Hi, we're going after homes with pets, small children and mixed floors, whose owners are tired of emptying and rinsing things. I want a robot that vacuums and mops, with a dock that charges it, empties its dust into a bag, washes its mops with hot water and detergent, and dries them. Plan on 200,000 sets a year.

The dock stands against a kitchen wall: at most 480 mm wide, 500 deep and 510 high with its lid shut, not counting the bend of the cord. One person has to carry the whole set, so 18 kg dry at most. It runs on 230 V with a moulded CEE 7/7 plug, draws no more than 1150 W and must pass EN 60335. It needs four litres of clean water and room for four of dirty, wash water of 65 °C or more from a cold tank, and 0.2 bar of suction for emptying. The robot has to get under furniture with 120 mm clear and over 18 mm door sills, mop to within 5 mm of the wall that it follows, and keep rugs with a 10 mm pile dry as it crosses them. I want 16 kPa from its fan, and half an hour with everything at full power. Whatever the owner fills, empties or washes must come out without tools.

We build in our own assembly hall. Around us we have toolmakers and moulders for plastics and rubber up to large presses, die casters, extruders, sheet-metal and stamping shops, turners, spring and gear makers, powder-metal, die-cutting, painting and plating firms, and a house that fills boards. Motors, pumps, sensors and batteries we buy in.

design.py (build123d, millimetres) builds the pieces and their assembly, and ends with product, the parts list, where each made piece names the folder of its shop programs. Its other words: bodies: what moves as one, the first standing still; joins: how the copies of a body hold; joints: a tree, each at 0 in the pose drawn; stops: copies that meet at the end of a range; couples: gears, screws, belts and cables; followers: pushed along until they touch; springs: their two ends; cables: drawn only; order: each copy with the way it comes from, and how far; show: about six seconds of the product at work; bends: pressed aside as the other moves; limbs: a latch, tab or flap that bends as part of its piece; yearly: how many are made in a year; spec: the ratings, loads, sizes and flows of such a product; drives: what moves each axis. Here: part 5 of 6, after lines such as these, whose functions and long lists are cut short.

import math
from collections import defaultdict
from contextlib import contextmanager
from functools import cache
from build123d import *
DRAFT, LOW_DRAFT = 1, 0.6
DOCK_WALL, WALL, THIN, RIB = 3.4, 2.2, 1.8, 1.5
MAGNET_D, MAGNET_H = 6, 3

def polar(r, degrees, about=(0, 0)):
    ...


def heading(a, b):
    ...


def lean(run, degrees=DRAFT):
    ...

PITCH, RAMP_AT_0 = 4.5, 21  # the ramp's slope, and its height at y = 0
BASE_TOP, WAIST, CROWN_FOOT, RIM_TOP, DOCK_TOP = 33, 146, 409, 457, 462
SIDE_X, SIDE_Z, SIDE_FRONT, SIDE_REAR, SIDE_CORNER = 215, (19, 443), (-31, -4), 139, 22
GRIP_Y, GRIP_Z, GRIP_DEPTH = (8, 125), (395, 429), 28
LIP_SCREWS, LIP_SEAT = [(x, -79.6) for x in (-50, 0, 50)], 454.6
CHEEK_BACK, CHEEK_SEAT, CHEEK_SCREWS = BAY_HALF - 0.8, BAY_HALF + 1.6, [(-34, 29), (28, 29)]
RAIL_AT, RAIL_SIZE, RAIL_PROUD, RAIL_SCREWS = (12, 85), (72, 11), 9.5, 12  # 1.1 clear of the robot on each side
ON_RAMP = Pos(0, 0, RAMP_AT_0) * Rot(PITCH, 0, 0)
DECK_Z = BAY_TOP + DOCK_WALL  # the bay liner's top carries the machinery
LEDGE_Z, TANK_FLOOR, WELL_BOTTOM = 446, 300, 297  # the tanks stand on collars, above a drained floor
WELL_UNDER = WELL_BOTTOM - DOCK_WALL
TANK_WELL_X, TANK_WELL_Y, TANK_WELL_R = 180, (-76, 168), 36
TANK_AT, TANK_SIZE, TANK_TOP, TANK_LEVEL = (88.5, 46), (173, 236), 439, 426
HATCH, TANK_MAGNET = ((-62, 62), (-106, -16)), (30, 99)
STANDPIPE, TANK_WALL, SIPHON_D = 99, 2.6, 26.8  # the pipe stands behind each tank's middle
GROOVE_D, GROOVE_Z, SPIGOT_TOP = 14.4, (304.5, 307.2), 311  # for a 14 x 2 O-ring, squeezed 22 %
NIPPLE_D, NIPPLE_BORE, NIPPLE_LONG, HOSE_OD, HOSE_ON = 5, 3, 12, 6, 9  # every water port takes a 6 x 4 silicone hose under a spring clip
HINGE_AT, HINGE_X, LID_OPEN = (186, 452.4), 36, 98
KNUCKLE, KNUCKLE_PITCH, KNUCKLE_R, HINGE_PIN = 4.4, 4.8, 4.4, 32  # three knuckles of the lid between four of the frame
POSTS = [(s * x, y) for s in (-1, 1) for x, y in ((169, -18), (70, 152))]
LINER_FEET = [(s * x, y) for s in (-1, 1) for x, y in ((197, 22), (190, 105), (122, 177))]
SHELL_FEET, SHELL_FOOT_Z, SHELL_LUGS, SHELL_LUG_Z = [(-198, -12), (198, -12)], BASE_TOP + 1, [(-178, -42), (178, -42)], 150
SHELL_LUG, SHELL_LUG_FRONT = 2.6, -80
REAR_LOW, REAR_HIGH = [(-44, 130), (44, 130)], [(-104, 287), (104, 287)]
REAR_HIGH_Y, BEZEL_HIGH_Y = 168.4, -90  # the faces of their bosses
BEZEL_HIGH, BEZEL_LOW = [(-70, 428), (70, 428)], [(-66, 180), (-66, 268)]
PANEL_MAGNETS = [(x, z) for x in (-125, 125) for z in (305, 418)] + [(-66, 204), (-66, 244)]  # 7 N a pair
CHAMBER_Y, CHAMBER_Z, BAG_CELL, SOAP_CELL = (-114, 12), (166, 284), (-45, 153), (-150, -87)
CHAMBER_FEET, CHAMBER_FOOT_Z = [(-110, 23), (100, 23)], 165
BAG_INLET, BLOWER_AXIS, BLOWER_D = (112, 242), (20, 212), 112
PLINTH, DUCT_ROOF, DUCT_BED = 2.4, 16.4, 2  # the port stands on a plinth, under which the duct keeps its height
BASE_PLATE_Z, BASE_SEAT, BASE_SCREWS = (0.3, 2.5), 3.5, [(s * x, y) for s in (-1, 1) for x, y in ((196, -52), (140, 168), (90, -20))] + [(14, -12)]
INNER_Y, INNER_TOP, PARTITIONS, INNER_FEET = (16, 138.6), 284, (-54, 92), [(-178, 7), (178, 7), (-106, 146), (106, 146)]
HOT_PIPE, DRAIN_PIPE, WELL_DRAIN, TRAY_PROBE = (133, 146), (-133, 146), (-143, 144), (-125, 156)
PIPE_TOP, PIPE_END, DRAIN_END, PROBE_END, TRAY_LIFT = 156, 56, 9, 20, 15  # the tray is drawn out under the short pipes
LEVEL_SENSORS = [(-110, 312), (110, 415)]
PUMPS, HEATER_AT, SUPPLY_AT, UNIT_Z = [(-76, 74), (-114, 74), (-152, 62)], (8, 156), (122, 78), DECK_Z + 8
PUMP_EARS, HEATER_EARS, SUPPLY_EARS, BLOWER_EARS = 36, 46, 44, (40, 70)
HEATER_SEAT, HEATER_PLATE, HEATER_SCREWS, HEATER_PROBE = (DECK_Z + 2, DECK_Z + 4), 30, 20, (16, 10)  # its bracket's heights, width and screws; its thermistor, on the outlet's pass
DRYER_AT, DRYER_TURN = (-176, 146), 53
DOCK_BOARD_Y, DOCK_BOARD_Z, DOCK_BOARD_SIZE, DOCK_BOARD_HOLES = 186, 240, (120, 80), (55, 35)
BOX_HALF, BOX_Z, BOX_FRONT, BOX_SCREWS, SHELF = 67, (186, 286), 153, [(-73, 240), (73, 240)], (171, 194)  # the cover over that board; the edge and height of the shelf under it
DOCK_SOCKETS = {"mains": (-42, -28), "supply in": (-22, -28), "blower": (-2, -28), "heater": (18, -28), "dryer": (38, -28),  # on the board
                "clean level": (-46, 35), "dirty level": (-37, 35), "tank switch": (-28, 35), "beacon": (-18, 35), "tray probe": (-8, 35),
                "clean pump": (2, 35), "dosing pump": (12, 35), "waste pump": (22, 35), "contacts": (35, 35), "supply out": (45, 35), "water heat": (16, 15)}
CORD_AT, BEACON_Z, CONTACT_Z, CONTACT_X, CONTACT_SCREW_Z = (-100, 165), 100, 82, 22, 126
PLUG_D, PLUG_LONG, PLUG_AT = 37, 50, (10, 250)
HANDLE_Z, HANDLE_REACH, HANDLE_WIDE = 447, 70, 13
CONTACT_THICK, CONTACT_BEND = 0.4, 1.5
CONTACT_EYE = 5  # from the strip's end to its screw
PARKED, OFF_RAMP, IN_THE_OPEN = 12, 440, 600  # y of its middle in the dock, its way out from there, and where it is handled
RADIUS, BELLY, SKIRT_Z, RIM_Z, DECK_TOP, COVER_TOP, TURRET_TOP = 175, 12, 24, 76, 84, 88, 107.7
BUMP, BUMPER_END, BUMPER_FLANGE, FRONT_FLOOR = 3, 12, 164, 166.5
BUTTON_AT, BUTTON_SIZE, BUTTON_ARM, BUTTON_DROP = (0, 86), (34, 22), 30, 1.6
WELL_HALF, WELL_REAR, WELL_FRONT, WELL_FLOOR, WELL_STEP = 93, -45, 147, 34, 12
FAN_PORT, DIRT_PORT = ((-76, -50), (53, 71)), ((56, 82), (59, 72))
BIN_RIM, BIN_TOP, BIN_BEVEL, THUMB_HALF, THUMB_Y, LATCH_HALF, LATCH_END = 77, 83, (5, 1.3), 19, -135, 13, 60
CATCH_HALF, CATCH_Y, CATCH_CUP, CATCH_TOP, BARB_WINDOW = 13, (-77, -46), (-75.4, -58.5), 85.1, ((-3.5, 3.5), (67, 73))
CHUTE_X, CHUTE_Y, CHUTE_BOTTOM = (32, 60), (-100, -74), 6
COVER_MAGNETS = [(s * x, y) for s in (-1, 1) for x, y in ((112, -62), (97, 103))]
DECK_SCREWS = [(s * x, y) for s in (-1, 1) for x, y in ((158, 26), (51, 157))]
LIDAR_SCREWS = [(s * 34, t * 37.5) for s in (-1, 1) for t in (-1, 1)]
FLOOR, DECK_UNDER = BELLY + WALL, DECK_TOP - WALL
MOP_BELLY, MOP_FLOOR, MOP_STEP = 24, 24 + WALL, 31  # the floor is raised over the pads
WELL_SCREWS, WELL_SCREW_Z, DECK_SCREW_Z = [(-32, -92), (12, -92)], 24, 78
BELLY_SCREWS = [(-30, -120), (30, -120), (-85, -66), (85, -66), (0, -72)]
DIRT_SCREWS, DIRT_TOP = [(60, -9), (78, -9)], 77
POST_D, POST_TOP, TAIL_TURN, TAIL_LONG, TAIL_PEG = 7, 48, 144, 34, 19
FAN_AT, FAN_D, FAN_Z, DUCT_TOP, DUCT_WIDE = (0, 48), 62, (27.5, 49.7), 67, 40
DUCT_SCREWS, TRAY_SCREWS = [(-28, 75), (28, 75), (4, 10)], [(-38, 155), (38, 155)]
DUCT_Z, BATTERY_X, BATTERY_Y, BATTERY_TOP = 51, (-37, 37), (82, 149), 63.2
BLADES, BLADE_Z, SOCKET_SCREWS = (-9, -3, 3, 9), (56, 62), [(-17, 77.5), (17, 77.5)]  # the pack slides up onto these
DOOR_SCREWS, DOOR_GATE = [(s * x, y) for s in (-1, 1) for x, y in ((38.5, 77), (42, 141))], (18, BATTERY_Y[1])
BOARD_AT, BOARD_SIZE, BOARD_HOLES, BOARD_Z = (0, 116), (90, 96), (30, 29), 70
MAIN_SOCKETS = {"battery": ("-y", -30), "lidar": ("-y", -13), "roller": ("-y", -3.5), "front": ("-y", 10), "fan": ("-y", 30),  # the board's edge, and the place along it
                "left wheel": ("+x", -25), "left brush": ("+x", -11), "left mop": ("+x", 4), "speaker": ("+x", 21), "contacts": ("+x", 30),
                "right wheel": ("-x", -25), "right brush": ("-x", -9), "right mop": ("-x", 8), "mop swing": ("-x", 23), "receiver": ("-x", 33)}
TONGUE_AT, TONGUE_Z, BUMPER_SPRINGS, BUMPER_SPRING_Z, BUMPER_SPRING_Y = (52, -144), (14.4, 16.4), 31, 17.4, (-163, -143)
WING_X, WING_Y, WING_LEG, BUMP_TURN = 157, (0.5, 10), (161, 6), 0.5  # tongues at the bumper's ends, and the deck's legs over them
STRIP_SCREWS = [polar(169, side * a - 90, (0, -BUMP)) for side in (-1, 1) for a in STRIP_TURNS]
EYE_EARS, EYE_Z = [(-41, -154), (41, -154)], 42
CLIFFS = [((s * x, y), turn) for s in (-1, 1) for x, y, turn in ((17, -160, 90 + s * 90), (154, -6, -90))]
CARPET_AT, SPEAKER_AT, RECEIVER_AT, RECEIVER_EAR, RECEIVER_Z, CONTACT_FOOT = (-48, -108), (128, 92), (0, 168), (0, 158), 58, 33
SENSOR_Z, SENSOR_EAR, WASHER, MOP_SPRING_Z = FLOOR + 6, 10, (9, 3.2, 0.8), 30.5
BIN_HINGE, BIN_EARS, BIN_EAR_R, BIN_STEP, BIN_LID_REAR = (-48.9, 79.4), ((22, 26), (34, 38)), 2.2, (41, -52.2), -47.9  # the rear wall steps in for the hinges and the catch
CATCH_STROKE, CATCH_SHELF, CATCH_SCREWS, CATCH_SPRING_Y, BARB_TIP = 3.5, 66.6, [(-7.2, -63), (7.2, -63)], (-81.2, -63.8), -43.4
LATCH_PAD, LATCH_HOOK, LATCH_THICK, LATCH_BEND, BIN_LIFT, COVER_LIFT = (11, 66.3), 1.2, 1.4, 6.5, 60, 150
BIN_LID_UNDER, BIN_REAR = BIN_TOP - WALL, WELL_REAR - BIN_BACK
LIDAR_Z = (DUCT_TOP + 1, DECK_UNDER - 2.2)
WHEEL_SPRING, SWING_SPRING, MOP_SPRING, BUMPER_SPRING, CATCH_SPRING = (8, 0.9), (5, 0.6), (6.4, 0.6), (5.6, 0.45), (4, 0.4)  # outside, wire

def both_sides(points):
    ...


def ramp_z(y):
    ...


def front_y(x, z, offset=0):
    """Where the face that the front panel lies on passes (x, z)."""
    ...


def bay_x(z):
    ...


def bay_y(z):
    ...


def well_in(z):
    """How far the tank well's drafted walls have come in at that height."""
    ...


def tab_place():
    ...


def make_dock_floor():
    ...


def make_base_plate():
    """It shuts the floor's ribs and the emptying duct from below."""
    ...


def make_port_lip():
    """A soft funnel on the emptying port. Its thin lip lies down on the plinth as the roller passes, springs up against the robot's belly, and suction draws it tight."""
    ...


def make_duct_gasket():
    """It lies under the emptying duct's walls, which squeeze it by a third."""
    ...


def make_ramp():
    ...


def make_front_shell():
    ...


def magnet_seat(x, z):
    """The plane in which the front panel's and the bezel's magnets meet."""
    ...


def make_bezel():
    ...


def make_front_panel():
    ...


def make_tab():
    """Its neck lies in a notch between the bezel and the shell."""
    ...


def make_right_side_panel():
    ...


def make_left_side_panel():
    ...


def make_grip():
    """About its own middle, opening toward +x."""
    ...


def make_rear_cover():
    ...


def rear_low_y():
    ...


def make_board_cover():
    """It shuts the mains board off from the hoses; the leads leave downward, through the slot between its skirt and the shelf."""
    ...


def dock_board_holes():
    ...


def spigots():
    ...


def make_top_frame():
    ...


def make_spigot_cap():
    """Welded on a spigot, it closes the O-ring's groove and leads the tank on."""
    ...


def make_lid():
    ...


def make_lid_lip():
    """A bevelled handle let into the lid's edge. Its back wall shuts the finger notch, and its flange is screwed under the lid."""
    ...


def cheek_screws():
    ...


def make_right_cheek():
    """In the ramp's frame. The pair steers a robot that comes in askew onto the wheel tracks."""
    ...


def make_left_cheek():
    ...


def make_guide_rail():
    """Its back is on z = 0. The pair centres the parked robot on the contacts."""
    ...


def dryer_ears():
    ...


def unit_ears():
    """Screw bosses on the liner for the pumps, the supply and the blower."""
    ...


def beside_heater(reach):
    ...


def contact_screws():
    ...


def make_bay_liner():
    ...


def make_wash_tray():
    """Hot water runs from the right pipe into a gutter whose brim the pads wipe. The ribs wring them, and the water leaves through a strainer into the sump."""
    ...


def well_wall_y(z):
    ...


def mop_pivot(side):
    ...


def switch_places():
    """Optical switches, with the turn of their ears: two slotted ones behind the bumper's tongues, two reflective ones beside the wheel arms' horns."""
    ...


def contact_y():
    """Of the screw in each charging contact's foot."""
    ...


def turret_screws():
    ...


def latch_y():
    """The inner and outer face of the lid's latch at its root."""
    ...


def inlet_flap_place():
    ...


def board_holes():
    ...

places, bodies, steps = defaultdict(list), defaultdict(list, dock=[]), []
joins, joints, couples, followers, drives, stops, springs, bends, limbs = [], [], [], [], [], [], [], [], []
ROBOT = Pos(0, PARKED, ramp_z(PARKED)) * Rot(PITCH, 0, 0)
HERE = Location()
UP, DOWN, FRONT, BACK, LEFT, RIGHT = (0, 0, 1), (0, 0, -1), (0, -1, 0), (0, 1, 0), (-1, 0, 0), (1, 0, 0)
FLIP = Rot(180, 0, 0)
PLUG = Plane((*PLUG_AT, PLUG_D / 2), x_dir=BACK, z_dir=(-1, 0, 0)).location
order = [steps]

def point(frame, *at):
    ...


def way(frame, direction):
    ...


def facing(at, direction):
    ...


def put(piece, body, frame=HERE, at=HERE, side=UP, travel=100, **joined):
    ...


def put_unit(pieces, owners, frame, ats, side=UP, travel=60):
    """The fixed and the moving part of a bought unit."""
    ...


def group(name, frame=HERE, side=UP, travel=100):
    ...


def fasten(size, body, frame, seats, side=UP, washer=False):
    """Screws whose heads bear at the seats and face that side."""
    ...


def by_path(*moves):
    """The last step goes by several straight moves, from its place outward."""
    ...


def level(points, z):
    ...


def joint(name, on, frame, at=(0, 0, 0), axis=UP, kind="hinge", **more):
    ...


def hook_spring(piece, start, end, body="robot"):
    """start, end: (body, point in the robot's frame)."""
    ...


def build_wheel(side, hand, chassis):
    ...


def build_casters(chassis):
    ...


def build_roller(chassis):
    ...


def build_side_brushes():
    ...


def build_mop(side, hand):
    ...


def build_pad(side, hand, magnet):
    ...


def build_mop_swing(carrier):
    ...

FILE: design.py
def build_electrics(chassis):
    modules = [("Cliff sensor", at, turn, SENSOR_Z) for at, turn in CLIFFS] + [("Carpet sensor", CARPET_AT, 0, SENSOR_Z)]
    modules += [("Bumper switch", *place) for place in switch_places()[:2]] + [("Optical switch", *place) for place in switch_places()[2:]]
    for piece, at, turn, z in modules:
        put(piece, "robot", ROBOT, Location((*at, z), (0, 0, turn)))
    fasten("2.2x6.5", "robot", ROBOT, [(*polar(SENSOR_EAR, turn, at), z + 1.5) for _, at, turn, z in modules])
    put("Front sensor", "robot", ROBOT)
    put("Docking receiver", "robot", ROBOT, Pos(*RECEIVER_AT, RECEIVER_Z) * Rot(0, 0, -90))
    fasten("2.9x9.5", "robot", ROBOT, [*level(EYE_EARS, EYE_Z + 2.8), (*RECEIVER_EAR, RECEIVER_Z + 1.5)])
    put("Speaker", "robot", ROBOT, Pos(*SPEAKER_AT, MOP_FLOOR) * FLIP, glue=chassis)
    for side in (-1, 1):
        put("Robot contact", "robot", ROBOT, Pos(side * CONTACT_X, contact_y() - CONTACT_EYE, CONTACT_FOOT) * Rot(0, 0, 90))
    fasten("2.2x6.5", "robot", ROBOT, level(both_sides([(CONTACT_X, contact_y())]), CONTACT_FOOT + CONTACT_THICK))
    fan = ROBOT * Pos(*FAN_AT, FAN_Z[0])
    put("Fan ring", "robot", fan, Pos(0, 0, MOP_FLOOR - FAN_Z[0]), glue=chassis)
    parts = put_unit(["Fan", "Impeller"], ["robot", "fan"], fan, [HERE] * 2)
    joint("fan", "robot", fan, (0, 0, 8))
    drives.append({"joint": "fan", "by": parts, "rated": 0.012, "peak": 0.02, "speed": 264000})
    put("Muffler", "robot", fan, glue=parts[0])
    put("Fan ring", "robot", fan, Pos(0, 0, DUCT_Z - 1.5 - FAN_Z[0]), glue=parts[0])
    with group("fan duct", ROBOT):
        put("Fan duct", "robot", ROBOT, travel=30, weld=put("Duct floor", "robot", ROBOT))
    with group("board tray", ROBOT):
        put("Board tray", "robot", ROBOT)
        put("Battery socket", "robot", ROBOT, side=DOWN, travel=20)
        fasten("2.2x6.5", "robot", ROBOT, level(SOCKET_SCREWS, BATTERY_TOP - 1.8), DOWN)
    fasten("2.9x9.5", "robot", ROBOT, [(*DUCT_SCREWS[2], DUCT_Z + 2), *level(TRAY_SCREWS, DUCT_Z + 4)])
    fasten("2.9x13", "robot", ROBOT, level(DUCT_SCREWS[:2], DUCT_Z + 4))
    put("Main board", "robot", ROBOT, Pos(*BOARD_AT, BOARD_Z))
    fasten("2.2x6.5", "robot", ROBOT * Pos(BOARD_AT), level(board_holes(), BOARD_Z + 1.6))


def build_bumper():
    with group("bumper", ROBOT, UP, 100):
        shell = put("Bumper", "bumper", ROBOT)
        bezel = put("Window bezel", "bumper", ROBOT, side=FRONT, travel=30, weld=shell)
        put("Window", "bumper", ROBOT, side=FRONT, travel=20, glue=bezel)
    fasten("2.2x9.5", "bumper", ROBOT, level(STRIP_SCREWS, SKIRT_Z - 2), DOWN)


def build_bumper_guide(chassis):
    strip = put("Bumper strip", "bumper", ROBOT)
    fasten("2.9x6.5", "robot", ROBOT, level(both_sides([TONGUE_AT]), TONGUE_Z[1] + 0.4), washer=True)
    for side in (-1, 1):
        hook_spring("Bumper spring", *zip(("bumper", "robot"), [(side * BUMPER_SPRINGS, y, BUMPER_SPRING_Z) for y in BUMPER_SPRING_Y]))
    # A knock on a flank turns it about one post: its end gives 1.4 mm sideways and the other vane 0.9 mm, and a switch trips at 0.5.
    joint("bumper", "robot", ROBOT, (0, TONGUE_AT[1], sum(TONGUE_Z) / 2), BACK, "turn-slide", about=way(ROBOT, UP),
          range={"slide": [0, BUMP], "turn": [-BUMP_TURN, BUMP_TURN]}, after={"robot.slide": IN_THE_OPEN, "bumper.slide": round(lean(TONGUE_AT[0], BUMP_TURN), 2)})
    stops.extend({"joint": "bumper.slide", "at": at, "between": [strip, chassis]} for at in (0, BUMP))


def build_deck(bellows):
    with group("deck", ROBOT):
        deck = put("Deck", "robot", ROBOT)
        base = put("Turret base", "robot", ROBOT, travel=30)
        fasten("2.2x6.5", "robot", ROBOT, level(turret_screws(), DECK_UNDER), DOWN)
        put("Turret cap", "robot", ROBOT, travel=20, weld=base)
        put("Bright ring", "robot", ROBOT, travel=30, glue=deck)
        lidar = put_unit(["Lidar", "Lidar head"], ["robot", "lidar"], ROBOT, [HERE] * 2, DOWN)
        fasten("2.9x9.5", "robot", ROBOT, level(LIDAR_SCREWS, LIDAR_Z[1] + 2))
        put("Button", "robot", ROBOT, Pos(BUTTON_AT), DOWN, 30, weld=deck)
        for piece, (_, z) in (("Fan gasket", FAN_PORT), ("Dirt gasket", DIRT_PORT)):
            put(piece, "robot", ROBOT, Pos(0, well_wall_y(sum(z) / 2), 0), FRONT, 15, press=deck)
        duct = put("Dirt duct", "robot", ROBOT, side=DOWN, travel=40)
        fasten("2.2x6.5", "robot", ROBOT, level(DIRT_SCREWS, DIRT_TOP - 2), DOWN)
        put("Light strip", "robot", ROBOT, travel=10, glue=deck)
        for at in COVER_MAGNETS:
            put("Magnet 6x3", "robot", ROBOT, Pos(*at, DECK_TOP - 1.4 - MAGNET_H), travel=10, glue=deck)
    fasten("2.9x9.5", "robot", ROBOT, level(DECK_SCREWS, DECK_SCREW_Z + 2) + level(WELL_SCREWS, WELL_SCREW_Z + 2))
    bends.append([bellows, duct])
    limbs.append({"name": "start key", "of": "Button-1", "box": [[-BUTTON_SIZE[0], -BUTTON_SIZE[1], BOARD_Z], [BUTTON_SIZE[0], BUTTON_ARM - 1, COVER_TOP]],
                  "at": point(ROBOT * Pos(BUTTON_AT), 0, BUTTON_ARM - 1, DECK_UNDER - 1), "axis": RIGHT, "range": [0, 1.3]})
    joint("lidar", "robot", ROBOT, (0, 0, DECK_TOP - 4))
    drives.append({"joint": "lidar", "by": lidar, "rated": 0.003, "peak": 0.008, "speed": 2160})


def build_bin():
    with group("bin", ROBOT):
        tub = put("Bin", "bin", ROBOT)
        put("Bin flap", "bin", ROBOT, Pos(sum(CHUTE_X) / 2, sum(CHUTE_Y) / 2, WELL_FLOOR - 2), DOWN, 10, press=tub)
        put("Flap clamp", "bin", ROBOT, side=DOWN, travel=10, weld=tub)
        put("Inlet flap", "bin", ROBOT, inlet_flap_place(), press=tub)
        by_path(way(ROBOT, (0, -6, 0)), way(ROBOT, (0, 0, 40)))
        put("Filter", "bin", ROBOT, travel=60)
        hook_spring("Catch spring", *zip(("bin", "bin catch"), [(0, y, CATCH_SHELF + CATCH_SPRING[0] / 2 + 0.1) for y in CATCH_SPRING_Y]), "bin")
        catch = put("Bin catch", "bin catch", ROBOT, travel=30)
        fasten("2.9x6.5", "bin catch", ROBOT, level(CATCH_SCREWS, CATCH_SHELF - THIN - 0.15), DOWN, washer=True)
        with group("bin lid", ROBOT, travel=30):
            lid = put("Bin lid", "bin lid", ROBOT)
            seal = put("Bin seal", "bin lid", ROBOT, side=DOWN, travel=15, press=lid)
        for side in (-1, 1):
            put("Bin pin", "bin", ROBOT, facing((side * BIN_EARS[0][0], *BIN_HINGE), (side, 0, 0)), (side, 0, 0), 75, press=tub)
    deck, opened = "Deck-1", {"robot.slide": IN_THE_OPEN, "top cover": COVER_LIFT}
    joint("bin", "robot", ROBOT, (0, CATCH_Y[0], BIN_RIM), UP, "slide", range=[0, BIN_LIFT], after=opened | {"bin catch": CATCH_STROKE}, comes_out=True, holds_by=[catch, deck])
    joint("bin catch", "bin", ROBOT, (0, CATCH_SCREWS[0][1], CATCH_SHELF), FRONT, "slide", range=[0, CATCH_STROKE], after=opened)
    heel = BIN_REAR - BIN_HINGE[0], BIN_RIM - BIN_HINGE[1]  # the open lid's rear edge lies on this corner of the rim
    wide_open = round(math.degrees(math.acos((BIN_LID_REAR - BIN_HINGE[0]) / math.hypot(*heel))) - heading((0, 0), heel))
    joint("bin lid", "bin", ROBOT, (sum(BIN_EARS[0]) / 2, *BIN_HINGE), LEFT, range=[0, wide_open], after=opened | {"bin": BIN_LIFT, "bin latch": LATCH_BEND}, holds_by=[lid, tub])
    limbs.append({"name": "bin latch", "of": lid, "box": [[-LATCH_HALF - 1, THUMB_Y - 6, LATCH_END - 1], [LATCH_HALF + 1, THUMB_Y - 0.1, BIN_LID_UNDER - 1]],
                  "at": point(ROBOT, 0, latch_y()[1] - 0.1, BIN_LID_UNDER - 1), "axis": LEFT, "range": [0, LATCH_BEND]})
    stops.extend([{"joint": "bin", "at": 0, "between": [tub, deck]}, *({"joint": "bin catch", "at": at, "between": [catch, tub]} for at in (0, CATCH_STROKE)),
                  *({"joint": "bin lid", "at": at, "between": [lid, tub]} for at in (0, wide_open))])
    bends.extend([[seal, tub], ["Fan gasket-1", tub], ["Dirt gasket-1", tub]])


def build_top_cover():
    with group("top cover", ROBOT, UP, 40):
        cover = put("Top cover", "top cover", ROBOT)
        for at in COVER_MAGNETS:
            put("Magnet 6x3", "top cover", ROBOT, Pos(*at, DECK_TOP - 1.4), DOWN, 10, glue=cover)
    joint("top cover", "robot", ROBOT, (0, 0, COVER_TOP), UP, "slide", range=[0, COVER_LIFT], after={"robot.slide": IN_THE_OPEN}, loose=True)  # it lies on four magnets


def build_robot_body():
    chassis = put("Chassis", "robot", ROBOT)
    for side, hand in ((1, "left"), (-1, "right")):
        build_wheel(side, hand, chassis)
    build_casters(chassis)
    build_bumper_guide(chassis)
    put("Bottom cover", "robot", ROBOT, side=DOWN, travel=30)
    fasten("2.2x6.5", "robot", ROBOT, level(BELLY_SCREWS, BELLY - 1), DOWN)
    bellows = build_roller(chassis)
    build_side_brushes()
    _, left = build_mop(1, "left")
    fasten("2.9x9.5", "robot", ROBOT, [(*polar(24, 180 - TAIL_TURN, mop_pivot(1)), 37.2)])
    carrier, right = build_mop(-1, "right")
    build_mop_swing(carrier)
    build_electrics(chassis)
    build_deck(bellows)
    build_bumper()
    put("Battery", "robot", ROBOT, side=DOWN, travel=70)
    put("Battery door", "robot", ROBOT, side=DOWN, travel=30)
    fasten("2.2x9.5", "robot", ROBOT, level(DOOR_SCREWS, MOP_BELLY), DOWN)
    build_pad(1, "left", left)
    build_pad(-1, "right", right)


def build_robot():
    with group("robot", HERE, FRONT, 450):
        build_bin()
        with group("robot body", ROBOT, DOWN, 100):  # on its back for battery and pads, it is lowered over the bin, and the well's edge pushes the catch in
            build_robot_body()
        order[-1][-1]["aside"] = dict.fromkeys(bodies["bin catch"], way(ROBOT, (0, -CATCH_STROKE, 0)))
        build_top_cover()
    joint("robot", "dock", HERE, (0, -RAMP_AT_0 / lean(1, PITCH), 0), FRONT, "turn-slide", about=[-1, 0, 0], range={"slide": [0, 700], "turn": [0, PITCH]}, after={"robot.slide": OFF_RAMP}, loose=True)


def build_bay():
    """Floor, liner and the machinery on them."""
    ramp = put("Ramp", "dock")
    with group("floor"):
        floor = put("Dock floor", "dock", rests=ramp)  # both stand on the ground, and the ramp's hooks lie under the floor's lip
        with group("base plate", side=DOWN, travel=20):
            put("Duct gasket", "dock", HERE, Pos(0, 0, BASE_PLATE_Z[1]), travel=10, glue=put("Base plate", "dock"))
        fasten("3.5x13", "dock", HERE, level(BASE_SCREWS, BASE_SEAT), DOWN)
        y = sum(CHUTE_Y) / 2 + PARKED
        lip = put("Port lip", "dock", HERE, Pos(sum(CHUTE_X) / 2, y, ramp_z(y) + PLINTH) * Rot(PITCH, 0, 0), travel=20, press=floor)
    bends.extend([lip, other] for other in ("Bottom cover-1", "Chassis-1", "Roller guard-1", "Roller housing-1", "Mop holder-1"))  # they brush over it
    followers.append({"joint": "roller float", "between": ["Roller guard-1", lip], "toward": -1})
    with group("liner", travel=60):
        liner = put("Bay liner", "dock")
        for side, hand in ((-1, "Left"), (1, "Right")):
            put(f"{hand} cheek", "dock", ON_RAMP, side=(-side, 0, 0), travel=40)
            fasten("2.2x6.5", "dock", HERE, [(side * CHEEK_SEAT, y, z) for y, z in cheek_screws()], (side, 0, 0))
            frame = Pos(side * bay_x(RAIL_AT[1]), *RAIL_AT) * Rot(0, -side * DRAFT, 0) * Plane((0, 0, 0), x_dir=BACK, z_dir=(-side, 0, 0)).location
            put("Guide rail", "dock", frame, travel=20)
            fasten("2.9x9.5", "dock", frame, level(both_sides([(RAIL_SCREWS, 0)]), -DOCK_WALL), DOWN)
        for piece, at, end in (("Spout", HOT_PIPE, PIPE_END), ("Spout", WELL_DRAIN, PIPE_END), ("Dip pipe", DRAIN_PIPE, DRAIN_END), ("Tray probe", TRAY_PROBE, 0)):
            put(piece, "dock", HERE, Pos(*at, end), travel=150, glue=liner)
        for x, z in contact_screws():
            frame = Pos(x, bay_y(z) + DOCK_WALL + CONTACT_THICK, z) * Rot(DRAFT, 0, 0) * Plane((0, 0, CONTACT_EYE), x_dir=DOWN, z_dir=FRONT).location
            put("Dock contact", "dock", frame, side=DOWN, travel=30)
            fasten("2.9x9.5", "dock", frame, [(CONTACT_EYE, 0, 0)], DOWN)
        put("Beacon", "dock", HERE, Pos(0, bay_y(BEACON_Z), BEACON_Z), BACK, 20, glue=liner)
    fasten("3.5x13", "dock", HERE, level(LINER_FEET, BASE_TOP + DOCK_WALL))
    put("Dryer", "dock", HERE, Location((*DRYER_AT, BASE_TOP), (0, 0, DRYER_TURN)), (*polar(1, DRYER_TURN + 90), 0), 40)
    fasten("3.5x13", "dock", HERE, level(dryer_ears(), BASE_TOP + 2.5))
    put("Front shell", "dock", side=FRONT, travel=200)
    fasten("3.5x13", "dock", HERE, level(SHELL_FEET, SHELL_FOOT_Z + SHELL_LUG) + level(SHELL_LUGS, SHELL_LUG_Z + SHELL_LUG))
    chamber = put("Bag chamber", "dock", travel=300)
    fasten("3.5x13", "dock", HERE, level(CHAMBER_FEET, CHAMBER_FOOT_Z + DOCK_WALL))
    put("Drawer gasket", "dock", HERE, Pos(sum(BAG_CELL) / 2, CHAMBER_Y[0], sum(CHAMBER_Z) / 2) * Rot(90, 0, 0), FRONT, 20, glue=chamber)
    put("Blower gasket", "dock", HERE, facing((BLOWER_AXIS[0], CHAMBER_Y[1] + 6, BLOWER_AXIS[1]), BACK), BACK, 20, glue=chamber)
    put("Blower", "dock", HERE, Pos(BLOWER_AXIS[0], 0, UNIT_Z))
    by_path((0, 9, 0), (0, 0, 280))
    put("Heater bracket", "dock", travel=280)
    fasten("2.9x9.5", "dock", HERE, level(beside_heater(HEATER_SCREWS), HEATER_SEAT[1]))
    for piece, at in [*zip(("Pump", "Pump", "Dosing pump"), PUMPS), ("Water heater", HEATER_AT), ("Power supply", SUPPLY_AT)]:
        put(piece, "dock", HERE, Pos(*at, UNIT_Z), travel=280)
    fasten("2.9x9.5", "dock", HERE, level(unit_ears() + beside_heater(HEATER_EARS), UNIT_Z + 2.5))
    clip_hoses(under_hood=True)
    put("Inner frame", "dock", travel=280)
    fasten("3.5x13", "dock", HERE, level(INNER_FEET, DECK_Z + DOCK_WALL))
    riser = put("Suction hose", "dock", press=floor)
    joins.append([riser, chamber, "press"])
    order[-1][-1] = {"put": [riser], "in_place": "threaded"}  # bent through the hood's window
    return floor, chamber


def build_lid(frame):
    with group("lid", travel=30):
        lid = put("Lid", "lid")
        put("Lid lip", "lid", side=DOWN, travel=20)
        fasten("2.2x6.5", "lid", HERE, level(LIP_SCREWS, LIP_SEAT - 2), DOWN)
        put("Lid liner", "lid", side=DOWN, travel=20, weld=lid)
    for side in (-1, 1):
        put("Pin 3x32", "dock", HERE, facing((side * HINGE_X - HINGE_PIN / 2, *HINGE_AT), (1, 0, 0)), (side, 0, 0), 190, press=frame)
    joint("lid", "dock", HERE, (HINGE_X, *HINGE_AT), (-1, 0, 0), range=[0, LID_OPEN], holds_by="hand")  # open, it leans past centre on its stops
    stops.extend({"joint": "lid", "at": at, "between": [lid, frame]} for at in (0, LID_OPEN))


def build_sides():
    for side, hand in ((-1, "Left"), (1, "Right")):
        with group(f"{hand.lower()} side"):
            panel = put(f"{hand} side panel", "dock")
            put("Grip", "dock", HERE, Pos(side * SIDE_X, sum(GRIP_Y) / 2, sum(GRIP_Z) / 2) * Rot(0, 0, 90 - side * 90), (-side, 0, 0), 40, weld=panel)
        by_path((0, 0, 8), (side * 70, 0, 0))

def build_top_frame():
    with group("top frame", travel=200):
        frame = put("Top frame", "dock")
        for x, z in LEVEL_SENSORS:
            put("Level sensor", "dock", HERE, Pos(x, TANK_WELL_Y[1] + DOCK_WALL - well_in(z), z) * Rot(-90 - DRAFT, 0, 0), DOWN, 120, glue=frame)
        put("Tank switch", "dock", HERE, Pos(*TANK_AT, WELL_UNDER) * Pos(TANK_MAGNET) * FLIP, DOWN, 30, glue=frame)
        for at in spigots():
            put("Tank O ring", "dock", HERE, Pos(*at, sum(GROOVE_Z) / 2), travel=30)
            put("Spigot cap", "dock", HERE, Pos(at), travel=30, weld=frame)
    fasten("3.5x13", "dock", HERE, level(POSTS, WELL_BOTTOM))
    return frame


def clip_hoses(under_hood):
    """Each hose end is pushed over its nipple, under a spring clip: those at the pumps before the hood goes on."""
    for leaves, arrives, points in HOSES.values():
        for tip, out in ((points[0], Vector(leaves)), (points[-1], -Vector(arrives))):
            if (tip[1] < INNER_Y[1]) == under_hood:
                put("Hose clip", "dock", facing(Vector(tip) - out * HOSE_ON, out), Pos(0, 0, 0.5), travel=HOSE_ON + 2)
                if under_hood:
                    by_path(out * (HOSE_ON + 2), (0, 0, 220))


def build_front(chamber):
    put("Tab", "dock", tab_place(), side=FRONT, travel=30)
    with group("bezel", side=FRONT):
        bezel = put("Bezel", "dock")
        for x, z in PANEL_MAGNETS:
            put("Magnet 6x3", "dock", HERE, facing((x, magnet_seat(x, z), z), BACK), FRONT, 15, glue=bezel)
    fasten("3.5x13", "dock", HERE, [(x, y - DOCK_WALL, z) for points, y in ((BEZEL_HIGH, BEZEL_HIGH_Y), (BEZEL_LOW, CHAMBER_Y[0])) for x, z in points], FRONT)
    put("Detergent cartridge", "dock", side=FRONT, travel=180, rests=chamber)
    with group("bag drawer", side=FRONT, travel=180):
        drawer = put("Bag drawer", "drawer")
        put("Collar holder", "drawer", side=BACK, travel=20, weld=drawer)
        put("Dust bag", "drawer", travel=130, rests=drawer)
    with group("front panel", side=FRONT):
        panel = put("Front panel", "front panel")
        for x, z in PANEL_MAGNETS:
            put("Magnet 6x3", "front panel", HERE, facing((x, magnet_seat(x, z), z), FRONT), BACK, 15, glue=panel)
    joint("front panel", "dock", HERE, (0, front_y(0, 300), 300), FRONT, "slide", range=[0, 200], loose=True)  # it hangs on six magnets and is pulled off
    joint("drawer", "dock", HERE, (sum(BAG_CELL) / 2, -60, sum(CHAMBER_Z) / 2), FRONT, "slide", range=[0, 130], comes_out=True)


def build_rear():
    with group("rear cover", side=BACK):
        put("Rear cover", "dock")
        put("Dock board", "dock", HERE, Pos(0, DOCK_BOARD_Y, DOCK_BOARD_Z) * Rot(90, 0, 0), FRONT, 30)
        fasten("2.9x9.5", "dock", HERE, [(x, DOCK_BOARD_Y - 1.6, z) for x, z in dock_board_holes()], FRONT)
        put("Cord gland", "dock", HERE, facing((CORD_AT[0], 192.5, CORD_AT[1]), BACK), BACK, 30)
        put("Gland nut", "dock", HERE, facing((CORD_AT[0], 189.5, CORD_AT[1]), FRONT), FRONT, 20)
        put("Board cover", "dock", side=FRONT, travel=60)
        fasten("2.9x9.5", "dock", HERE, [(x, DOCK_BOARD_Y - 2, z) for x, z in BOX_SCREWS], FRONT)
    fasten("3.5x13", "dock", HERE, [(x, y + DOCK_WALL, z) for points, y in ((REAR_HIGH, REAR_HIGH_Y), (REAR_LOW, rear_low_y())) for x, z in points], BACK)


def build_tanks(frame):
    for side, name in ((-1, "Clean"), (1, "Dirty")):
        at, body = Pos(side * TANK_AT[0], TANK_AT[1], 0), f"{name.lower()} handle"
        with group(f"{name.lower()} tank", travel=170):
            tank = put(f"{name} tank", "dock", at, rests=frame)
            put("Check valve" if name == "Clean" else "Duckbill valve", "dock", at, Pos(0, STANDPIPE, TANK_FLOOR), DOWN, 45, weld=tank)
            if name == "Clean":
                put("Siphon", "dock", at, Pos(0, STANDPIPE, 0), travel=140, rests=tank)
            else:
                put("Magnet 6x3", "dock", at, Pos(*TANK_MAGNET, TANK_FLOOR), DOWN, 10, press=tank)
            top = put("Tank top", "dock", at, travel=20, weld=tank)
            handle = put("Tank handle", body, at, Pos(0, 0, HANDLE_Z) * Rot(0, 0, 180), travel=20)
            for s in (-1, 1):
                put("Pin 3x20", body, at, facing((s * TANK_SIZE[0] / 2, 0, HANDLE_Z), (-s, 0, 0)), (s, 0, 0), 25, press=handle)
        with group(f"{name.lower()} tank lid", travel=30):
            lid = put("Tank lid", "dock", at)
            joins.append([put("Tank seal", "dock", at, side=DOWN, travel=15, press=lid), top, "press"])
        joint(body, "dock", at, (TANK_SIZE[0] / 2 - 1, 0, HANDLE_Z), (1, 0, 0), range=[0, 180], after={"lid": LID_OPEN}, holds_by="hand")
        stops.extend({"joint": body, "at": angle, "between": [handle, rest]} for angle, rest in ((0, top), (180, lid)))


def build_dock():
    floor, chamber = build_bay()
    build_sides()
    frame = build_top_frame()
    clip_hoses(under_hood=False)
    build_rear()
    build_front(chamber)
    build_tanks(frame)
    build_lid(frame)
    put("Wash tray", "dock", rests=floor)
    by_path((0, 0, TRAY_LIFT), (0, -400, 0))  # as its user puts it back
    put("Mains plug", "dock", PLUG, side=BACK, travel=30)


# ================================================================ the pieces
WHITE, GREY, BLACK, CREAM = "#f1f2f6 plastic", "#b9bec6 plastic", "#26282b plastic", "#e6dfc8 plastic"
MADE = {  # material, finish
    "Dock floor": ("ABS", WHITE),
    "Base plate": ("ABS V0", GREY),
    "Port lip": ("silicone", GREY),
    "Duct gasket": ("foam", BLACK),
    "Ramp": ("PC", "clear"),
    "Wash tray": ("PP", GREY),
    "Bay liner": ("ABS V0", WHITE),
    "Right cheek": ("ABS", WHITE),
    "Left cheek": ("ABS", WHITE),
    "Guide rail": ("acetal (POM)", WHITE),
    "Front shell": ("ABS V0", WHITE),
    "Bezel": ("ABS V0", WHITE),
    "Front panel": ("ABS", "#dde4ec paint"),
    "Tab": ("TPE", "#6a45e8 plastic"),
    "Right side panel": ("ABS V0", "#d0d7dd plastic"),
    "Left side panel": ("ABS V0", "#d0d7dd plastic"),
    "Grip": ("ABS V0", "#8d9094 paint"),
    "Rear cover": ("ABS V0", WHITE),
    "Board cover": ("ABS V0", BLACK),
    "Top frame": ("ABS V0", WHITE),
    "Spigot cap": ("ABS", WHITE),
    "Lid": ("ABS", "#e9ecf3 plastic"),
    "Lid lip": ("ABS", "chrome"),
    "Lid liner": ("ABS", WHITE),
    "Inner frame": ("ABS V0", GREY),
    "Heater bracket": ("PBT-GF30 V0", BLACK),
    "Clean tank": ("PP", "#dfe9f0 plastic"),
    "Dirty tank": ("PP", "#8f969c plastic"),
    "Siphon": ("ABS", WHITE),
    "Tank top": ("PP", WHITE),
    "Tank lid": ("PP", WHITE),
    "Tank seal": ("silicone", GREY),
    "Tank handle": ("ABS", GREY),
    "Bag chamber": ("ABS V0", GREY),
    "Drawer gasket": ("foam", BLACK),
    "Blower gasket": ("foam", BLACK),
    "Bag drawer": ("ABS", GREY),
    "Collar holder": ("ABS", GREY),
    "Dock contact": ("phosphor bronze", "nickel"),
    "Dock board": ("FR4", "green"),
    "Chassis": ("ABS", WHITE),
    "Bottom cover": ("ABS", WHITE),
    "Battery door": ("ABS V0", WHITE),
    "Deck": ("ABS", WHITE),
    "Top cover": ("ABS", WHITE),
    "Bumper": ("PC-ABS", WHITE),
    "Bumper strip": ("PC-ABS", "#b7bbc6 plastic"),
    "Window bezel": ("PC-ABS", WHITE),
    "Window": ("PC", "#0c0d0f plastic"),
    "Light strip": ("PC", "#8b8e92 plastic"),
    "Turret base": ("PC-ABS", WHITE),
    "Turret cap": ("PC-ABS", WHITE),
    "Bright ring": ("ABS", "chrome"),
    "Button": ("ABS", WHITE),
    "Bin": ("PC", "#5a544e plastic"),
    "Bin lid": ("PC", "#5a544e plastic"),
    "Bin seal": ("silicone", GREY),
    "Bin catch": ("PC-ABS", "#37308f plastic"),
    "Bin flap": ("silicone", GREY),
    "Inlet flap": ("silicone", GREY),
    "Flap clamp": ("PC", "#5a544e plastic"),
    "Fan gasket": ("silicone", "#4b4e50 rubber"),
    "Dirt gasket": ("silicone", "#4b4e50 rubber"),
    "Fan duct": ("PC-ABS", BLACK),
    "Duct floor": ("PC-ABS", BLACK),
    "Fan ring": ("rubber EPDM", "black rubber"),
    "Dirt duct": ("ABS", BLACK),
    "Bellows": ("silicone", "#4b4e50 rubber"),
    "Slow cluster": ("sintered bronze", "brass"),  # its pores hold oil for the pin
    "Fast cluster": ("PA6", CREAM),
    "Small pinion": ("sintered steel", "steel"),
    "Big pinion": ("sintered steel", "steel"),
    "Wheel gear": ("PA6", CREAM),
    "Roller gear": ("PA6", CREAM),
    "Mop gear": ("PA6", CREAM),
    "Left wheel case": ("PA6-GF30", BLACK),
    "Right wheel case": ("PA6-GF30", BLACK),
    "Wheel case cover": ("PA6-GF30", BLACK),
    "Left wheel bracket": ("PA6-GF30", GREY),
    "Right wheel bracket": ("PA6-GF30", GREY),
    "Wheel hub": ("PA6", GREY),
    "Tyre": ("TPU", "black rubber"),
    "Caster fork": ("PA6", WHITE),
    "Caster wheel": ("acetal (POM)", BLACK),
    "Roller case": ("PA6-GF30", BLACK),
    "Roller case cover": ("PA6-GF30", BLACK),
    "Roller housing": ("ABS", GREY),
    "Roller guard": ("ABS", GREY),
    "Scraper": ("silicone", GREY),
    "Roller core": ("ABS", GREY),
    "Roller stub": ("ABS", WHITE),
    "Roller sleeve": ("rubber NR", "#5b43c4 rubber"),
    "Brush hub": ("PA6", WHITE),
    "Brush arm": ("PA6-GF30", BLACK),
    "Mop case": ("PA6-GF30", BLACK),
    "Swinging carrier": ("PA6-GF30", BLACK),
    "Fixed carrier": ("PA6-GF30", BLACK),
    "Mop spindle": ("PBT-GF30", WHITE),
    "Mop holder": ("ABS", WHITE),
    "Hook fabric": ("fabric", "#c9cbd0 fabric"),
    "Mop pad": ("fabric", "#e4e4e2 fabric"),
    "Spring bridge": ("PA6-GF30", BLACK),
    "Lift lever": ("PA6", CREAM),
    "Swing crank": ("acetal (POM)", WHITE),
    "Board tray": ("ABS V0", BLACK),
    "Main board": ("FR4", "green"),
    "Robot contact": ("phosphor bronze", "nickel"),
    "Wheel spring": ("spring steel", "steel"),
    "Swing spring": ("spring steel", "steel"),
    "Mop spring": ("stainless steel 304", "steel"),
    "Bumper spring": ("spring steel", "steel"),
    "Catch spring": ("stainless steel 304", "steel"),
}
UNITS = {  # as sold, finish, material, grams
    "Wheel motor": ("brushed motor 24.4 x 27 mm, 12 V 7 W, 4000 rpm, with Hall encoder", "steel", "steel", 42),
    "Wheel rotor": ("brushed motor 24.4 x 27 mm, 12 V 7 W, 4000 rpm, with Hall encoder", "copper", "steel", 20),
    "Roller motor": ("brushed motor 385, 14.4 V 20 W, 9800 rpm", "steel", "steel", 55),
    "Roller rotor": ("brushed motor 385, 14.4 V 20 W, 9800 rpm", "copper", "steel", 27),
    "Mop motor": ("brushless motor 2822, 14.4 V 10 W, 8300 rpm, with driver and encoder", "steel", "steel", 38),
    "Mop rotor": ("brushless motor 2822, 14.4 V 10 W, 8300 rpm, with driver and encoder", "steel", "steel", 18),
    "Brush motor": ("flat gear motor 25 mm, 50:1, 12 V 1.5 W, 180 rpm", "brass", "steel", 28),
    "Brush shaft": ("flat gear motor 25 mm, 50:1, 12 V 1.5 W, 180 rpm", "steel", "steel", 3),
    "Swing actuator": ("flat servo actuator 25 mm, 5 V 2 W, 0.2 N m", BLACK, "steel", 24),
    "Swing shaft": ("flat servo actuator 25 mm, 5 V 2 W, 0.2 N m", "steel", "steel", 2),
    "Brush actuator": ("flat servo actuator 25 mm with offset ears, 5 V 2 W, 0.2 N m", BLACK, "steel", 24),
    "Brush actuator shaft": ("flat servo actuator 25 mm with offset ears, 5 V 2 W, 0.2 N m", "steel", "steel", 2),
    "Lift actuator": ("micro servo actuator, 5 V 2 W, 0.35 N m", BLACK, "plastic", 14),
    "Lift shaft": ("micro servo actuator, 5 V 2 W, 0.35 N m", "steel", "steel", 2),
    "Fan": ("brushless suction fan motor, 14.4 V 70 W, 44000 rpm, 18.5 kPa, with driver", BLACK, "plastic", 135),
    "Impeller": ("brushless suction fan motor, 14.4 V 70 W, 44000 rpm, 18.5 kPa, with driver", "aluminium", "aluminium", 20),
    "Muffler": ("open-cell acoustic foam block", "dark grey foam", "foam", 1),
    "Lidar": ("360 degree lidar with motor and belt, 5 V 2 W", BLACK, "plastic", 105),
    "Lidar head": ("360 degree lidar with motor and belt, 5 V 2 W", "#4a2bb8 plastic", "plastic", 45),
    "Battery": ("lithium-ion battery pack 4S2P 18650, 14.4 V 5.2 Ah, with protection board, thermistor and blade contacts", "#2c62b0 plastic", "plastic", 400),
    "Battery socket": ("blade battery connector, 4 poles at 6 mm, 15 A", BLACK, "plastic", 4),
    "Front sensor": ("structured-light sensor module, 5 V 1 W", BLACK, "plastic", 22),
    "Cliff sensor": ("infrared cliff sensor module, 3.3 V", BLACK, "plastic", 2),
    "Carpet sensor": ("ultrasonic carpet sensor, 3.3 V", "aluminium", "aluminium", 4),
    "Optical switch": ("reflective optical switch module, 3.3 V", BLACK, "plastic", 1),
    "Bumper switch": ("slotted optical switch module, 3 mm gap, 0.3 mm aperture, 3.3 V", BLACK, "plastic", 1),
    "Docking receiver": ("infrared docking receiver and data transceiver module, 3.3 V", "#0c0d0f plastic", "plastic", 3),
    "Speaker": ("loudspeaker 28 mm, 8 ohm 1 W", BLACK, "steel", 9),
    "Filter": ("pleated HEPA filter in a foam frame", "white paper", "paper", 10),
    "Bristle strip": ("nylon strip brush, tufts raked 50 degrees", "#3a3a3e plastic", "nylon", 4),
    "Tuft": ("nylon bristle tuft", "#d8d8d4 plastic", "nylon", 1),
    "Pump": ("self-priming diaphragm water pump, 20 V 6 W, 0.6 l/min", BLACK, "plastic", 115),
    "Dosing pump": ("peristaltic dosing pump, 20 V 3 W, 5 ml/min", BLACK, "plastic", 90),
    "Water heater": ("flow heater 230 V 1000 W with thermostat, thermal fuse and 50 k outlet thermistor", "aluminium", "aluminium", 260),
    "Power supply": ("enclosed power supply, 230 V to 20 V 60 W", BLACK, "plastic", 210),
    "Blower": ("vacuum blower 230 V 700 W on rubber mounts, with thermal cut-out", "steel", "steel", 1150),
    "Dryer": ("fan with PTC heater, 230 V 60 W, with thermostat and thermal fuse", BLACK, "plastic", 130),
    "Suction hose": ("suction hose, 1 inch, with tight rubber cuffs", "#4b4e50 rubber", "rubber", 60),
    "Mains plug": ("moulded mains plug CEE 7/7, 250 V 16 A", WHITE, "plastic", 45),
    "Check valve": ("spring-loaded check valve 14 mm with a PP body for welding in, opens at 8 kPa", WHITE, "PP", 2),
    "Duckbill valve": ("duckbill valve 14 mm, silicone in a PP body for welding in", GREY, "PP", 2),
    "Dip pipe": ("stainless steel tube 5 x 0.5, AISI 304, 147 long", "steel", "stainless steel", 8),
    "Spout": ("stainless steel tube 5 x 0.5, AISI 304, 100 long", "steel", "stainless steel", 5.6),
    "Hose clip": ("spring band hose clip for 6 mm hose, stainless", "steel", "stainless steel", 0.4),
    "Tray probe": ("two-electrode water level probe, 3.3 V", BLACK, "plastic", 5),
    "Tank switch": ("Hall switch module, 5 V", BLACK, "plastic", 2),
    "Level sensor": ("capacitive liquid level sensor module, 5 V", BLACK, "plastic", 4),
    "Beacon": ("infrared beacon and data transceiver module, 5 V", "#0c0d0f plastic", "plastic", 4),
    "Dust bag": ("dust bag 2.5 litres with card collar", "#f0ede4 fabric", "fabric", 30),
    "Detergent cartridge": ("detergent cartridge 0.8 litre with a sealed, self-closing nozzle, empty", "#cdd8ea plastic", "plastic", 70),
    "Ball": ("stainless steel ball 6 mm, AISI 440C", "steel", "stainless steel", 0.9),
    "Bin pin": ("knurled pin 2 x 16, stainless A2", "steel", "stainless steel", 0.4),
    "Pin 3x20": ("knurled pin 3 x 20, stainless A2", "steel", "stainless steel", 1.1),
    "Pin 3x32": ("knurled pin 3 x 32, stainless A2", "steel", "stainless steel", 1.8),
    "Pin 4x32": ("knurled pin 4 x 32, stainless A2", "steel", "stainless steel", 3.2),
    "Caster stem": ("headed pin 3 x 10 with a knurled end, stainless A2", "steel", "stainless steel", 0.7),
    "Washer": ("washer DIN 9021 M3", "zinc steel", "steel", 0.35),
    "Bearing 6802 outer": ("ball bearing 6802-2RS, 15 x 24 x 5", "steel", "steel", 4.5),
    "Bearing 6802 inner": ("ball bearing 6802-2RS, 15 x 24 x 5", "steel", "steel", 2.5),
    "Bearing 6800 outer": ("ball bearing 6800-2RS, 10 x 19 x 5", "steel", "steel", 3.6),
    "Bearing 6800 inner": ("ball bearing 6800-2RS, 10 x 19 x 5", "steel", "steel", 1.7),
}
STANDARD = {
    "Screw 2.2x6.5": "TAPPING 2.2x6.5",
    "Screw 2.2x9.5": "TAPPING 2.2x9.5",
    "Screw 2.2x22": "TAPPING 2.2x22",
    "Screw 2.9x6.5": "TAPPING 2.9x6.5",
    "Screw 2.9x9.5": "TAPPING 2.9x9.5",
    "Screw 2.9x13": "TAPPING 2.9x13",
    "Screw 3.5x13": "TAPPING 3.5x13",
    "Screw M2x4": "ISO7045 M2x4",
    "Screw M2.5x5": "ISO7045 M2.5x5",
    "Pin 2x16": "ISO2338 2x16",
    "Magnet 6x3": "MAGNET 6x3",
    "Magnet 4x3": "MAGNET 4x3",
    "Tank O ring": "ORING 14x2",
    "Cord gland": "GLAND M12",
    "Gland nut": "ISO4035 M12x1.5",
}


# ================================================================ leads and hoses
# Each lead is a pair of wires with a keyed plug; its signal wires run with the pair and aren't drawn
ROBOT_LEADS = {  # diameter, socket, place beside its middle (counted as its pins are), the body that it ends on, the way it arrives, its points
    "battery": (3.5, "battery", 1.25, "robot", (0.6, 0.8, 0), [(-29, 57, 71), (-24, 55, 62), (-14, 68, 58), (-10, 73, 58)]),
    "fan": (3, "fan", 0, "robot", LEFT, [(32, 58, 70), (40, 53, 55), (31, 40, 33)]),
    "left wheel motor": (2.5, "left wheel", -4, "left arm", DOWN, [(67, 48, 75), (68, 16, 73), (92, -19, 69), (132, -41, 78), (145, -45, 49.3)]),
    "right wheel motor": (2.5, "right wheel", -4, "right arm", DOWN, [(-82, 48, 66), (-77, 13, 69), (-92, -29, 69), (-132, -43, 78), (-145, -45, 49.3)]),
    "roller motor": (2.5, "roller", 0, "roller float", LEFT, [(-15, 56, 75), (-31, 49, 60), (-32, 38, 44), (-27, 15, 32), (-36, 9.2, 29.1)]),
    "left mop motor": (2.5, "left mop", -5, "robot", LEFT, [(54, 95, 72), (60, 85, 71), (63, 81, 71), (85, 53, 66), (71.4, 43, 63.1)]),
    "right mop motor": (2.5, "right mop", -5, "mop swing", RIGHT, [(-53, 113, 80), (-57, 85, 77), (-58, 79, 77), (-59, 76, 76), (-62, 70, 73), (-78, 48, 65), (-71.4, 43, 63.1)]),
    "left mop lift": (1.8, "left mop", 0, "robot", DOWN, [(55, 117, 79), (61, 99, 79), (65, 86, 76), (61.6, 76.2, 66)]),
    "right mop lift": (1.8, "right mop", 0, "mop swing", DOWN, [(-58, 121, 77), (-54, 101, 76), (-55, 95, 75), (-63, 81, 75), (-61.6, 76.2, 66)]),
    "left mop index": (1.5, "left mop", 4, "robot", DOWN, [(78, 129, 35), (47, 129, 65), (47.3, 107.2, 60)]),
    "right mop index": (1.5, "right mop", 4, "mop swing", DOWN, [(-62, 129, 70), (-69, 128, 66), (-87, 121, 58), (-109, 97, 65), (-97, 92, 78), (-83, 102.8, 60)]),
    "lidar": (2, "lidar", 0, "robot", FRONT, [(-13, 61, 73), (-14, 26.5, 74)]),
    "front sensor": (2, "front", -5, "robot", LEFT, [(41, 40, 75), (71, 11, 77), (92, -29, 78), (101, -70, 76), (99, -114, 73), (74, -144, 67), (33, -157, 58)]),
    "left brush": (1.8, "left brush", 0, "robot", DOWN, [(66, 81, 80), (76, 43, 77), (87, -5, 73), (97, -50, 68), (103, -86, 57), (106, -104, 30.7)]),
    "right brush": (1.8, "right brush", -2, "brush swing", (0, -1, 0), [(-74, 78, 69), (-103, 28, 76), (-88, -4, 67), (-85, -38, 46), (-74, -57, 19), (-76, -67, 16), (-89.5, -91.7, 26)]),
    "brush swing": (1.8, "right brush", 2, "robot", DOWN, [(-51, 55, 79), (-72, 35, 69), (-74, -1, 78), (-95, -36, 77), (-118, -79, 61), (-121, -91.5, 35)]),
    "mop swing": (1.8, "mop swing", 0, "robot", RIGHT, [(-88, 134, 67), (-116, 116, 63), (-140, 95, 63), (-144.5, 61, 36.5)]),
    "speaker": (1.5, "speaker", 0, "robot", DOWN, [(70, 131, 71), (120, 98, 53), (128, 92, 34.2)]),
    "receiver": (1.5, "receiver", 0, "robot", RIGHT, [(-58, 147, 61), (-51, 150, 48), (-36, 161, 53), (-21, 157, 58), (-8.5, 168, 62)]),
    "plus contact": (1.8, "contacts", -1, "robot", BACK, [(54, 123, 52), (45, 155, 46), (30, 168.2, 52)]),
    "minus contact": (1.8, "contacts", 1, "robot", BACK, [(53, 144, 49), (39, 160, 51), (31, 160, 52), (21, 156, 52), (11, 154, 51), (0, 153, 51), (-14, 153, 51), (-26, 159, 52), (-30, 168.2, 52)]),
    "carpet sensor": (1.5, "front", -3, "robot", DOWN, [(-1, 50, 80), (-45, 27, 71), (-66, 13, 68), (-90, -44, 33), (-88, -74, 24), (-48, -108, 23.2)]),
    "right front cliff": (1.5, "front", -1, "robot", DOWN, [(-20, 36, 75), (-60, 18, 67), (-91, -10, 61), (-75, -54, 31), (-69, -87, 27), (-43, -124, 25), (-17, -160, 23.2)]),
    "right side cliff": (1.5, "right wheel", 4, "robot", DOWN, [(-80, 73, 75), (-106, 45, 78), (-140, 16, 77), (-150, 4, 62), (-154, -6, 23.2)]),
    "left front cliff": (1.5, "front", 1, "robot", DOWN, [(38, 33, 68), (70, 5, 66), (92, -26, 55), (91, -60, 28), (72, -95, 26), (42, -126, 26), (17, -160, 23.2)]),
    "left side cliff": (1.5, "left wheel", 4, "robot", DOWN, [(70, 82, 77), (87, 61, 77), (108, 40, 78), (129, 24, 80), (145, 10, 73), (153, -2, 51), (154, -6, 23.2)]),
    "right bumper switch": (1.5, "front", 3, "robot", DOWN, [(-3, 45, 68), (-27, 30, 72), (-52, 17, 75), (-77, -1, 72), (-91, -21, 61), (-95, -41, 38), (-89, -64, 28), (-78, -82, 28), (-57, -105, 28), (-52, -126.5, 25.2)]),
    "left bumper switch": (1.5, "front", 5, "robot", DOWN, [(36, 44, 73), (54, 27, 74), (75, 6, 75), (88, -17, 75), (96, -42, 74), (101, -68, 69), (102, -90, 57), (96, -114, 39), (75, -129, 29), (52, -126.5, 25.2)]),
    "right drop switch": (1.5, "right wheel", 0, "robot", DOWN, [(-53, 51, 80), (-67, 19, 72), (-91, -15, 78), (-113.9, -47, 71)]),
    "left drop switch": (1.5, "left wheel", 0, "robot", DOWN, [(68, 55, 80), (80, 19, 77), (91, -10, 77), (113.9, -47, 71)]),
}
CORD = [(CORD_AT[0], y, CORD_AT[1]) for y in (180, 190, 210, 220)] + [(-101, 248, 132), (-98, 252, 52), (-72, 250, 20), (PLUG_AT[0] - PLUG_LONG, PLUG_AT[1], PLUG_D / 2)]
DOCK_LEADS = {  # diameter, socket, place beside its middle, the way it arrives, its points; all leave the board's cover downward, so that no drip runs in
    "mains": (4.4, "mains", 0, BACK, [(-42, 164, 204), (-49, 174, 180), (-59, 173, 173), (-67, 171, 171), (-89, 168, 166), (-100, 180, 165)]),
    "blower": (4, "blower", 0, FRONT, [(3, 162, 202), (14, 157, 185), (23, 152, 184), (29, 147, 193), (22, 141, 209), (20, 133.5, 212)]),
    "heater": (4, "heater", 0, LEFT, [(20, 163, 204), (27, 162, 188), (47, 166, 178), (49, 153, 173), (28, 149, 172.4)]),
    "dryer": (3.5, "dryer", 0, DOWN, [(35, 167, 209), (26, 165, 202), (3, 171, 188), (-31, 179, 181), (-123, 165, 172), (-139, 160, 167), (-176, 146, 143)]),
    "supply in": (3.5, "supply in", 0, FRONT, [(-18, 164, 205), (-6, 169, 185), (8, 174, 182), (60, 176, 177), (103, 164, 174), (153, 142, 168), (154, 130, 166), (110, 117, 163.4)]),
    "supply out": (3, "supply out", 0, DOWN, [(45, 163, 260), (44, 162, 203), (46, 157, 186), (49, 145, 178), (56, 116, 174), (66, 73, 176), (81, 32, 185), (97, 31, 187), (110, 50, 175.4)]),
    "clean pump": (2.5, "clean pump", 0, DOWN, [(-14, 162, 242), (-30, 164, 210), (-41, 162, 192), (-50, 156, 185), (-61, 144, 187), (-68, 122, 195), (-75, 74, 194), (-76, 54, 177.4)]),
    "waste pump": (2.5, "waste pump", 0, DOWN, [(21, 163, 265), (-6, 158, 208), (-23, 158, 189), (-46, 151, 182), (-57, 145, 183), (-77, 120, 188), (-100, 79, 193), (-114, 54, 177.4)]),
    "dosing pump": (2.5, "dosing pump", 0, DOWN, [(7, 166, 267), (-27, 163, 208), (-33, 162, 199), (-49, 154, 183), (-75, 136, 181), (-116, 107, 187), (-147, 53, 188), (-152, 42, 173.9)]),
    "beacon": (2, "beacon", 0, DOWN, [(-22, 163, 246), (-20, 162, 202), (-15, 171, 183), (-12, 176, 174), (-6, 189, 148), (0, 192.6, 108)]),
    "plus contact": (2, "contacts", -2.5, (-0.6, -0.2, -0.8), [(32, 170, 265), (36, 165, 245), (36, 158, 219), (35, 172, 184), (28, 196, 127), (25, 190.4, 114)]),
    "minus contact": (2, "contacts", 0, (-0.6, -0.2, -0.8), [(34, 163, 272), (28, 160, 258), (10, 160, 201), (1, 175, 171), (-6, 186, 150), (-15, 195, 127), (-19, 190.4, 114)]),
    "clean level": (2, "clean level", 0, UP, [(-47, 162, 253), (-48, 163, 223), (-56, 168, 191), (-67, 171, 185), (-78, 173, 193), (-95, 170, 286), (-102, 171.5, 306)]),
    "dirty level": (2, "dirty level", 0, UP, [(-22, 161, 261), (33, 165, 214), (64, 166, 185), (76, 168, 194), (87, 171, 248), (103, 174, 350), (110, 173.3, 409)]),
    "tank switch": (2, "tank switch", 0, UP, [(-11, 161, 260), (42, 165, 211), (62, 163, 185), (80, 162, 193), (110, 150, 255), (118.5, 145, 289.6)]),
    "water heat": (2, "water heat", -1.25, DOWN, [(15, 164, 241), (15, 160, 210), (18, 166, 188), (24, 166, 173.4)]),
    "tray probe": (2, "tray probe", 0, DOWN, [(-13, 166, 265), (-44, 163, 211), (-55, 165, 194), (-73, 168, 178), (-91, 165, 171), (-125, 156, 150)]),
}
EARTH = (2.2, FRONT, DOWN, [(-98, 180, 167), (-92, 170, 171), (-69, 170, 181), (-35, 162, 189), (-22, 156, 175.4)])  # the cord's third core
HOSES = {  # the ways it leaves and arrives, its points from nipple to nipple
    "clean water": (DOWN, DOWN, [(-88.5, 145, 281.6), (-79, 117, 240), (-84, 92, 190.4)]),
    "to the heater": (UP, RIGHT, [(-68, 92, 190.4), (-73, 114, 217), (-82, 152, 196), (-73, 164, 177), (-44, 166, 161.4)]),
    "hot water": (RIGHT, DOWN, [(60, 166, 161.4), (107, 156, 179), (126, 149, 173), (133, 146, 156)]),
    "drain": (UP, DOWN, [(-133, 146, 156), (-100, 150, 206), (-100, 127, 222), (-109, 103, 214), (-106, 92, 190.4)]),
    "dirty water": (UP, UP, [(-122, 92, 190.4), (-109, 113, 225), (-59, 142, 237), (0, 143, 243), (30, 142, 247), (71, 142, 255), (88.5, 145, 281.6)]),
    "well drain": (DOWN, DOWN, [(-143, 144, 281.6), (-143, 144, 156)]),
    "detergent": (BACK, DOWN, [(-118.5, 31.5, 192), (-117, 43, 195), (-106, 67, 221), (-117, 82, 228), (-134, 88, 220), (-144, 80, 190.4)]),
    "dosing": (UP, RIGHT, [(-160, 80, 190.4), (-143, 95, 217), (-98, 128, 185), (-78, 134, 169), (-67, 140, 164), (-44, 146, 161.4)]),
}


def cable(d, finish, leaves, arrives, points, frame=HERE, body="dock", ends_on=None):
    spans = [(Vector(b) - Vector(a)).normalized() for a, b in zip(points, points[1:])]
    ways = [leaves, *((a + b).normalized() for a, b in zip(spans, spans[1:])), arrives]
    owners = [body] * (len(points) - 1) + [ends_on or body]
    return {"d": d, "finish": finish, "through": [[owner, point(frame, *at), way(frame, tuple(along))] for owner, at, along in zip(owners, points, ways)]}


def pair(d, colours, across, leaves, arrives, points, *owners):
    """Two wires side by side within the diameter d; they leave their socket in a row along across."""
    if len(colours) == 1:
        return [cable(d, colours[0], leaves, arrives, points, *owners)]
    across, beside = Vector(across), []
    for _, _, along in cable(d, "", leaves, arrives, points)["through"]:
        across = (across - Vector(along) * across.dot(Vector(along))).normalized()
        beside.append(across * (d / 4))
    return [cable(d / 2, colour, leaves, arrives, [Vector(at) + by * side for at, by in zip(points, beside)], *owners) for side, colour in zip((-1, 1), colours)]


def wire_colours(socket, beside):
    if socket == "contacts":
        return ["red plastic" if beside < 0 else BLACK]
    if socket == "battery":
        return [BLACK, "red plastic"]
    return ["brown plastic", "blue plastic"] if socket in ("mains", "supply in", "blower", "heater", "dryer") else ["red plastic", BLACK]


def robot_lead(d, socket, beside, ends_on, arrives, points):
    edge, along = MAIN_SOCKETS[socket]
    out = {"-y": FRONT, "+x": RIGHT, "-x": LEFT}[edge]
    x, y = (along + beside, -BOARD_SIZE[1] / 2) if out == FRONT else (out[0] * BOARD_SIZE[0] / 2, along + out[0] * beside)
    return pair(d, wire_colours(socket, beside), (-out[1], out[0], 0), out, arrives, [(BOARD_AT[0] + x, BOARD_AT[1] + y, BOARD_Z + 4.4), *points], ROBOT, "robot", ends_on)


def dock_lead(d, socket, beside, arrives, points):
    x, up = DOCK_SOCKETS[socket]
    high = 12 if up < 0 else 8  # of the mains and the signal sockets
    return pair(d, wire_colours(socket, beside), RIGHT, FRONT, arrives, [(x + beside, DOCK_BOARD_Y - high, DOCK_BOARD_Z + up), *points])


def hose(leaves, arrives, points):
    return cable(HOSE_OD, "clear", leaves, arrives, [Vector(points[0]) - Vector(leaves) * HOSE_ON, *points, Vector(points[-1]) + Vector(arrives) * HOSE_ON])


def copies(name, piece):
    return [piece.moved(place) for place in places[name]]


build_dock()
build_robot()

if __name__ == "__main__":
    assembly = Compound(children=[
        *copies("Dock floor", make_dock_floor()),  # Dock floor
        *copies("Base plate", make_base_plate()),  # Base plate
        *copies("Port lip", make_port_lip()),  # Port lip
        *copies("Duct gasket", make_duct_gasket()),  # Duct gasket
        *copies("Ramp", make_ramp()),  # Ramp
        *copies("Wash tray", make_wash_tray()),  # Wash tray
        *copies("Bay liner", make_bay_liner()),  # Bay liner
        *copies("Right cheek", make_right_cheek()),  # Right cheek
        *copies("Left cheek", make_left_cheek()),  # Left cheek
        *copies("Guide rail", make_guide_rail()),  # Guide rail
        *copies("Front shell", make_front_shell()),  # Front shell
        *copies("Bezel", make_bezel()),  # Bezel
        *copies("Front panel", make_front_panel()),  # Front panel
        *copies("Tab", make_tab()),  # Tab
        *copies("Right side panel", make_right_side_panel()),  # Right side panel
        *copies("Left side panel", make_left_side_panel()),  # Left side panel
        *copies("Grip", make_grip()),  # Grip
        *copies("Rear cover", make_rear_cover()),  # Rear cover
        *copies("Board cover", make_board_cover()),  # Board cover
        *copies("Top frame", make_top_frame()),  # Top frame
        *copies("Spigot cap", make_spigot_cap()),  # Spigot cap
        *copies("Lid", make_lid()),  # Lid
        *copies("Lid lip", make_lid_lip()),  # Lid lip
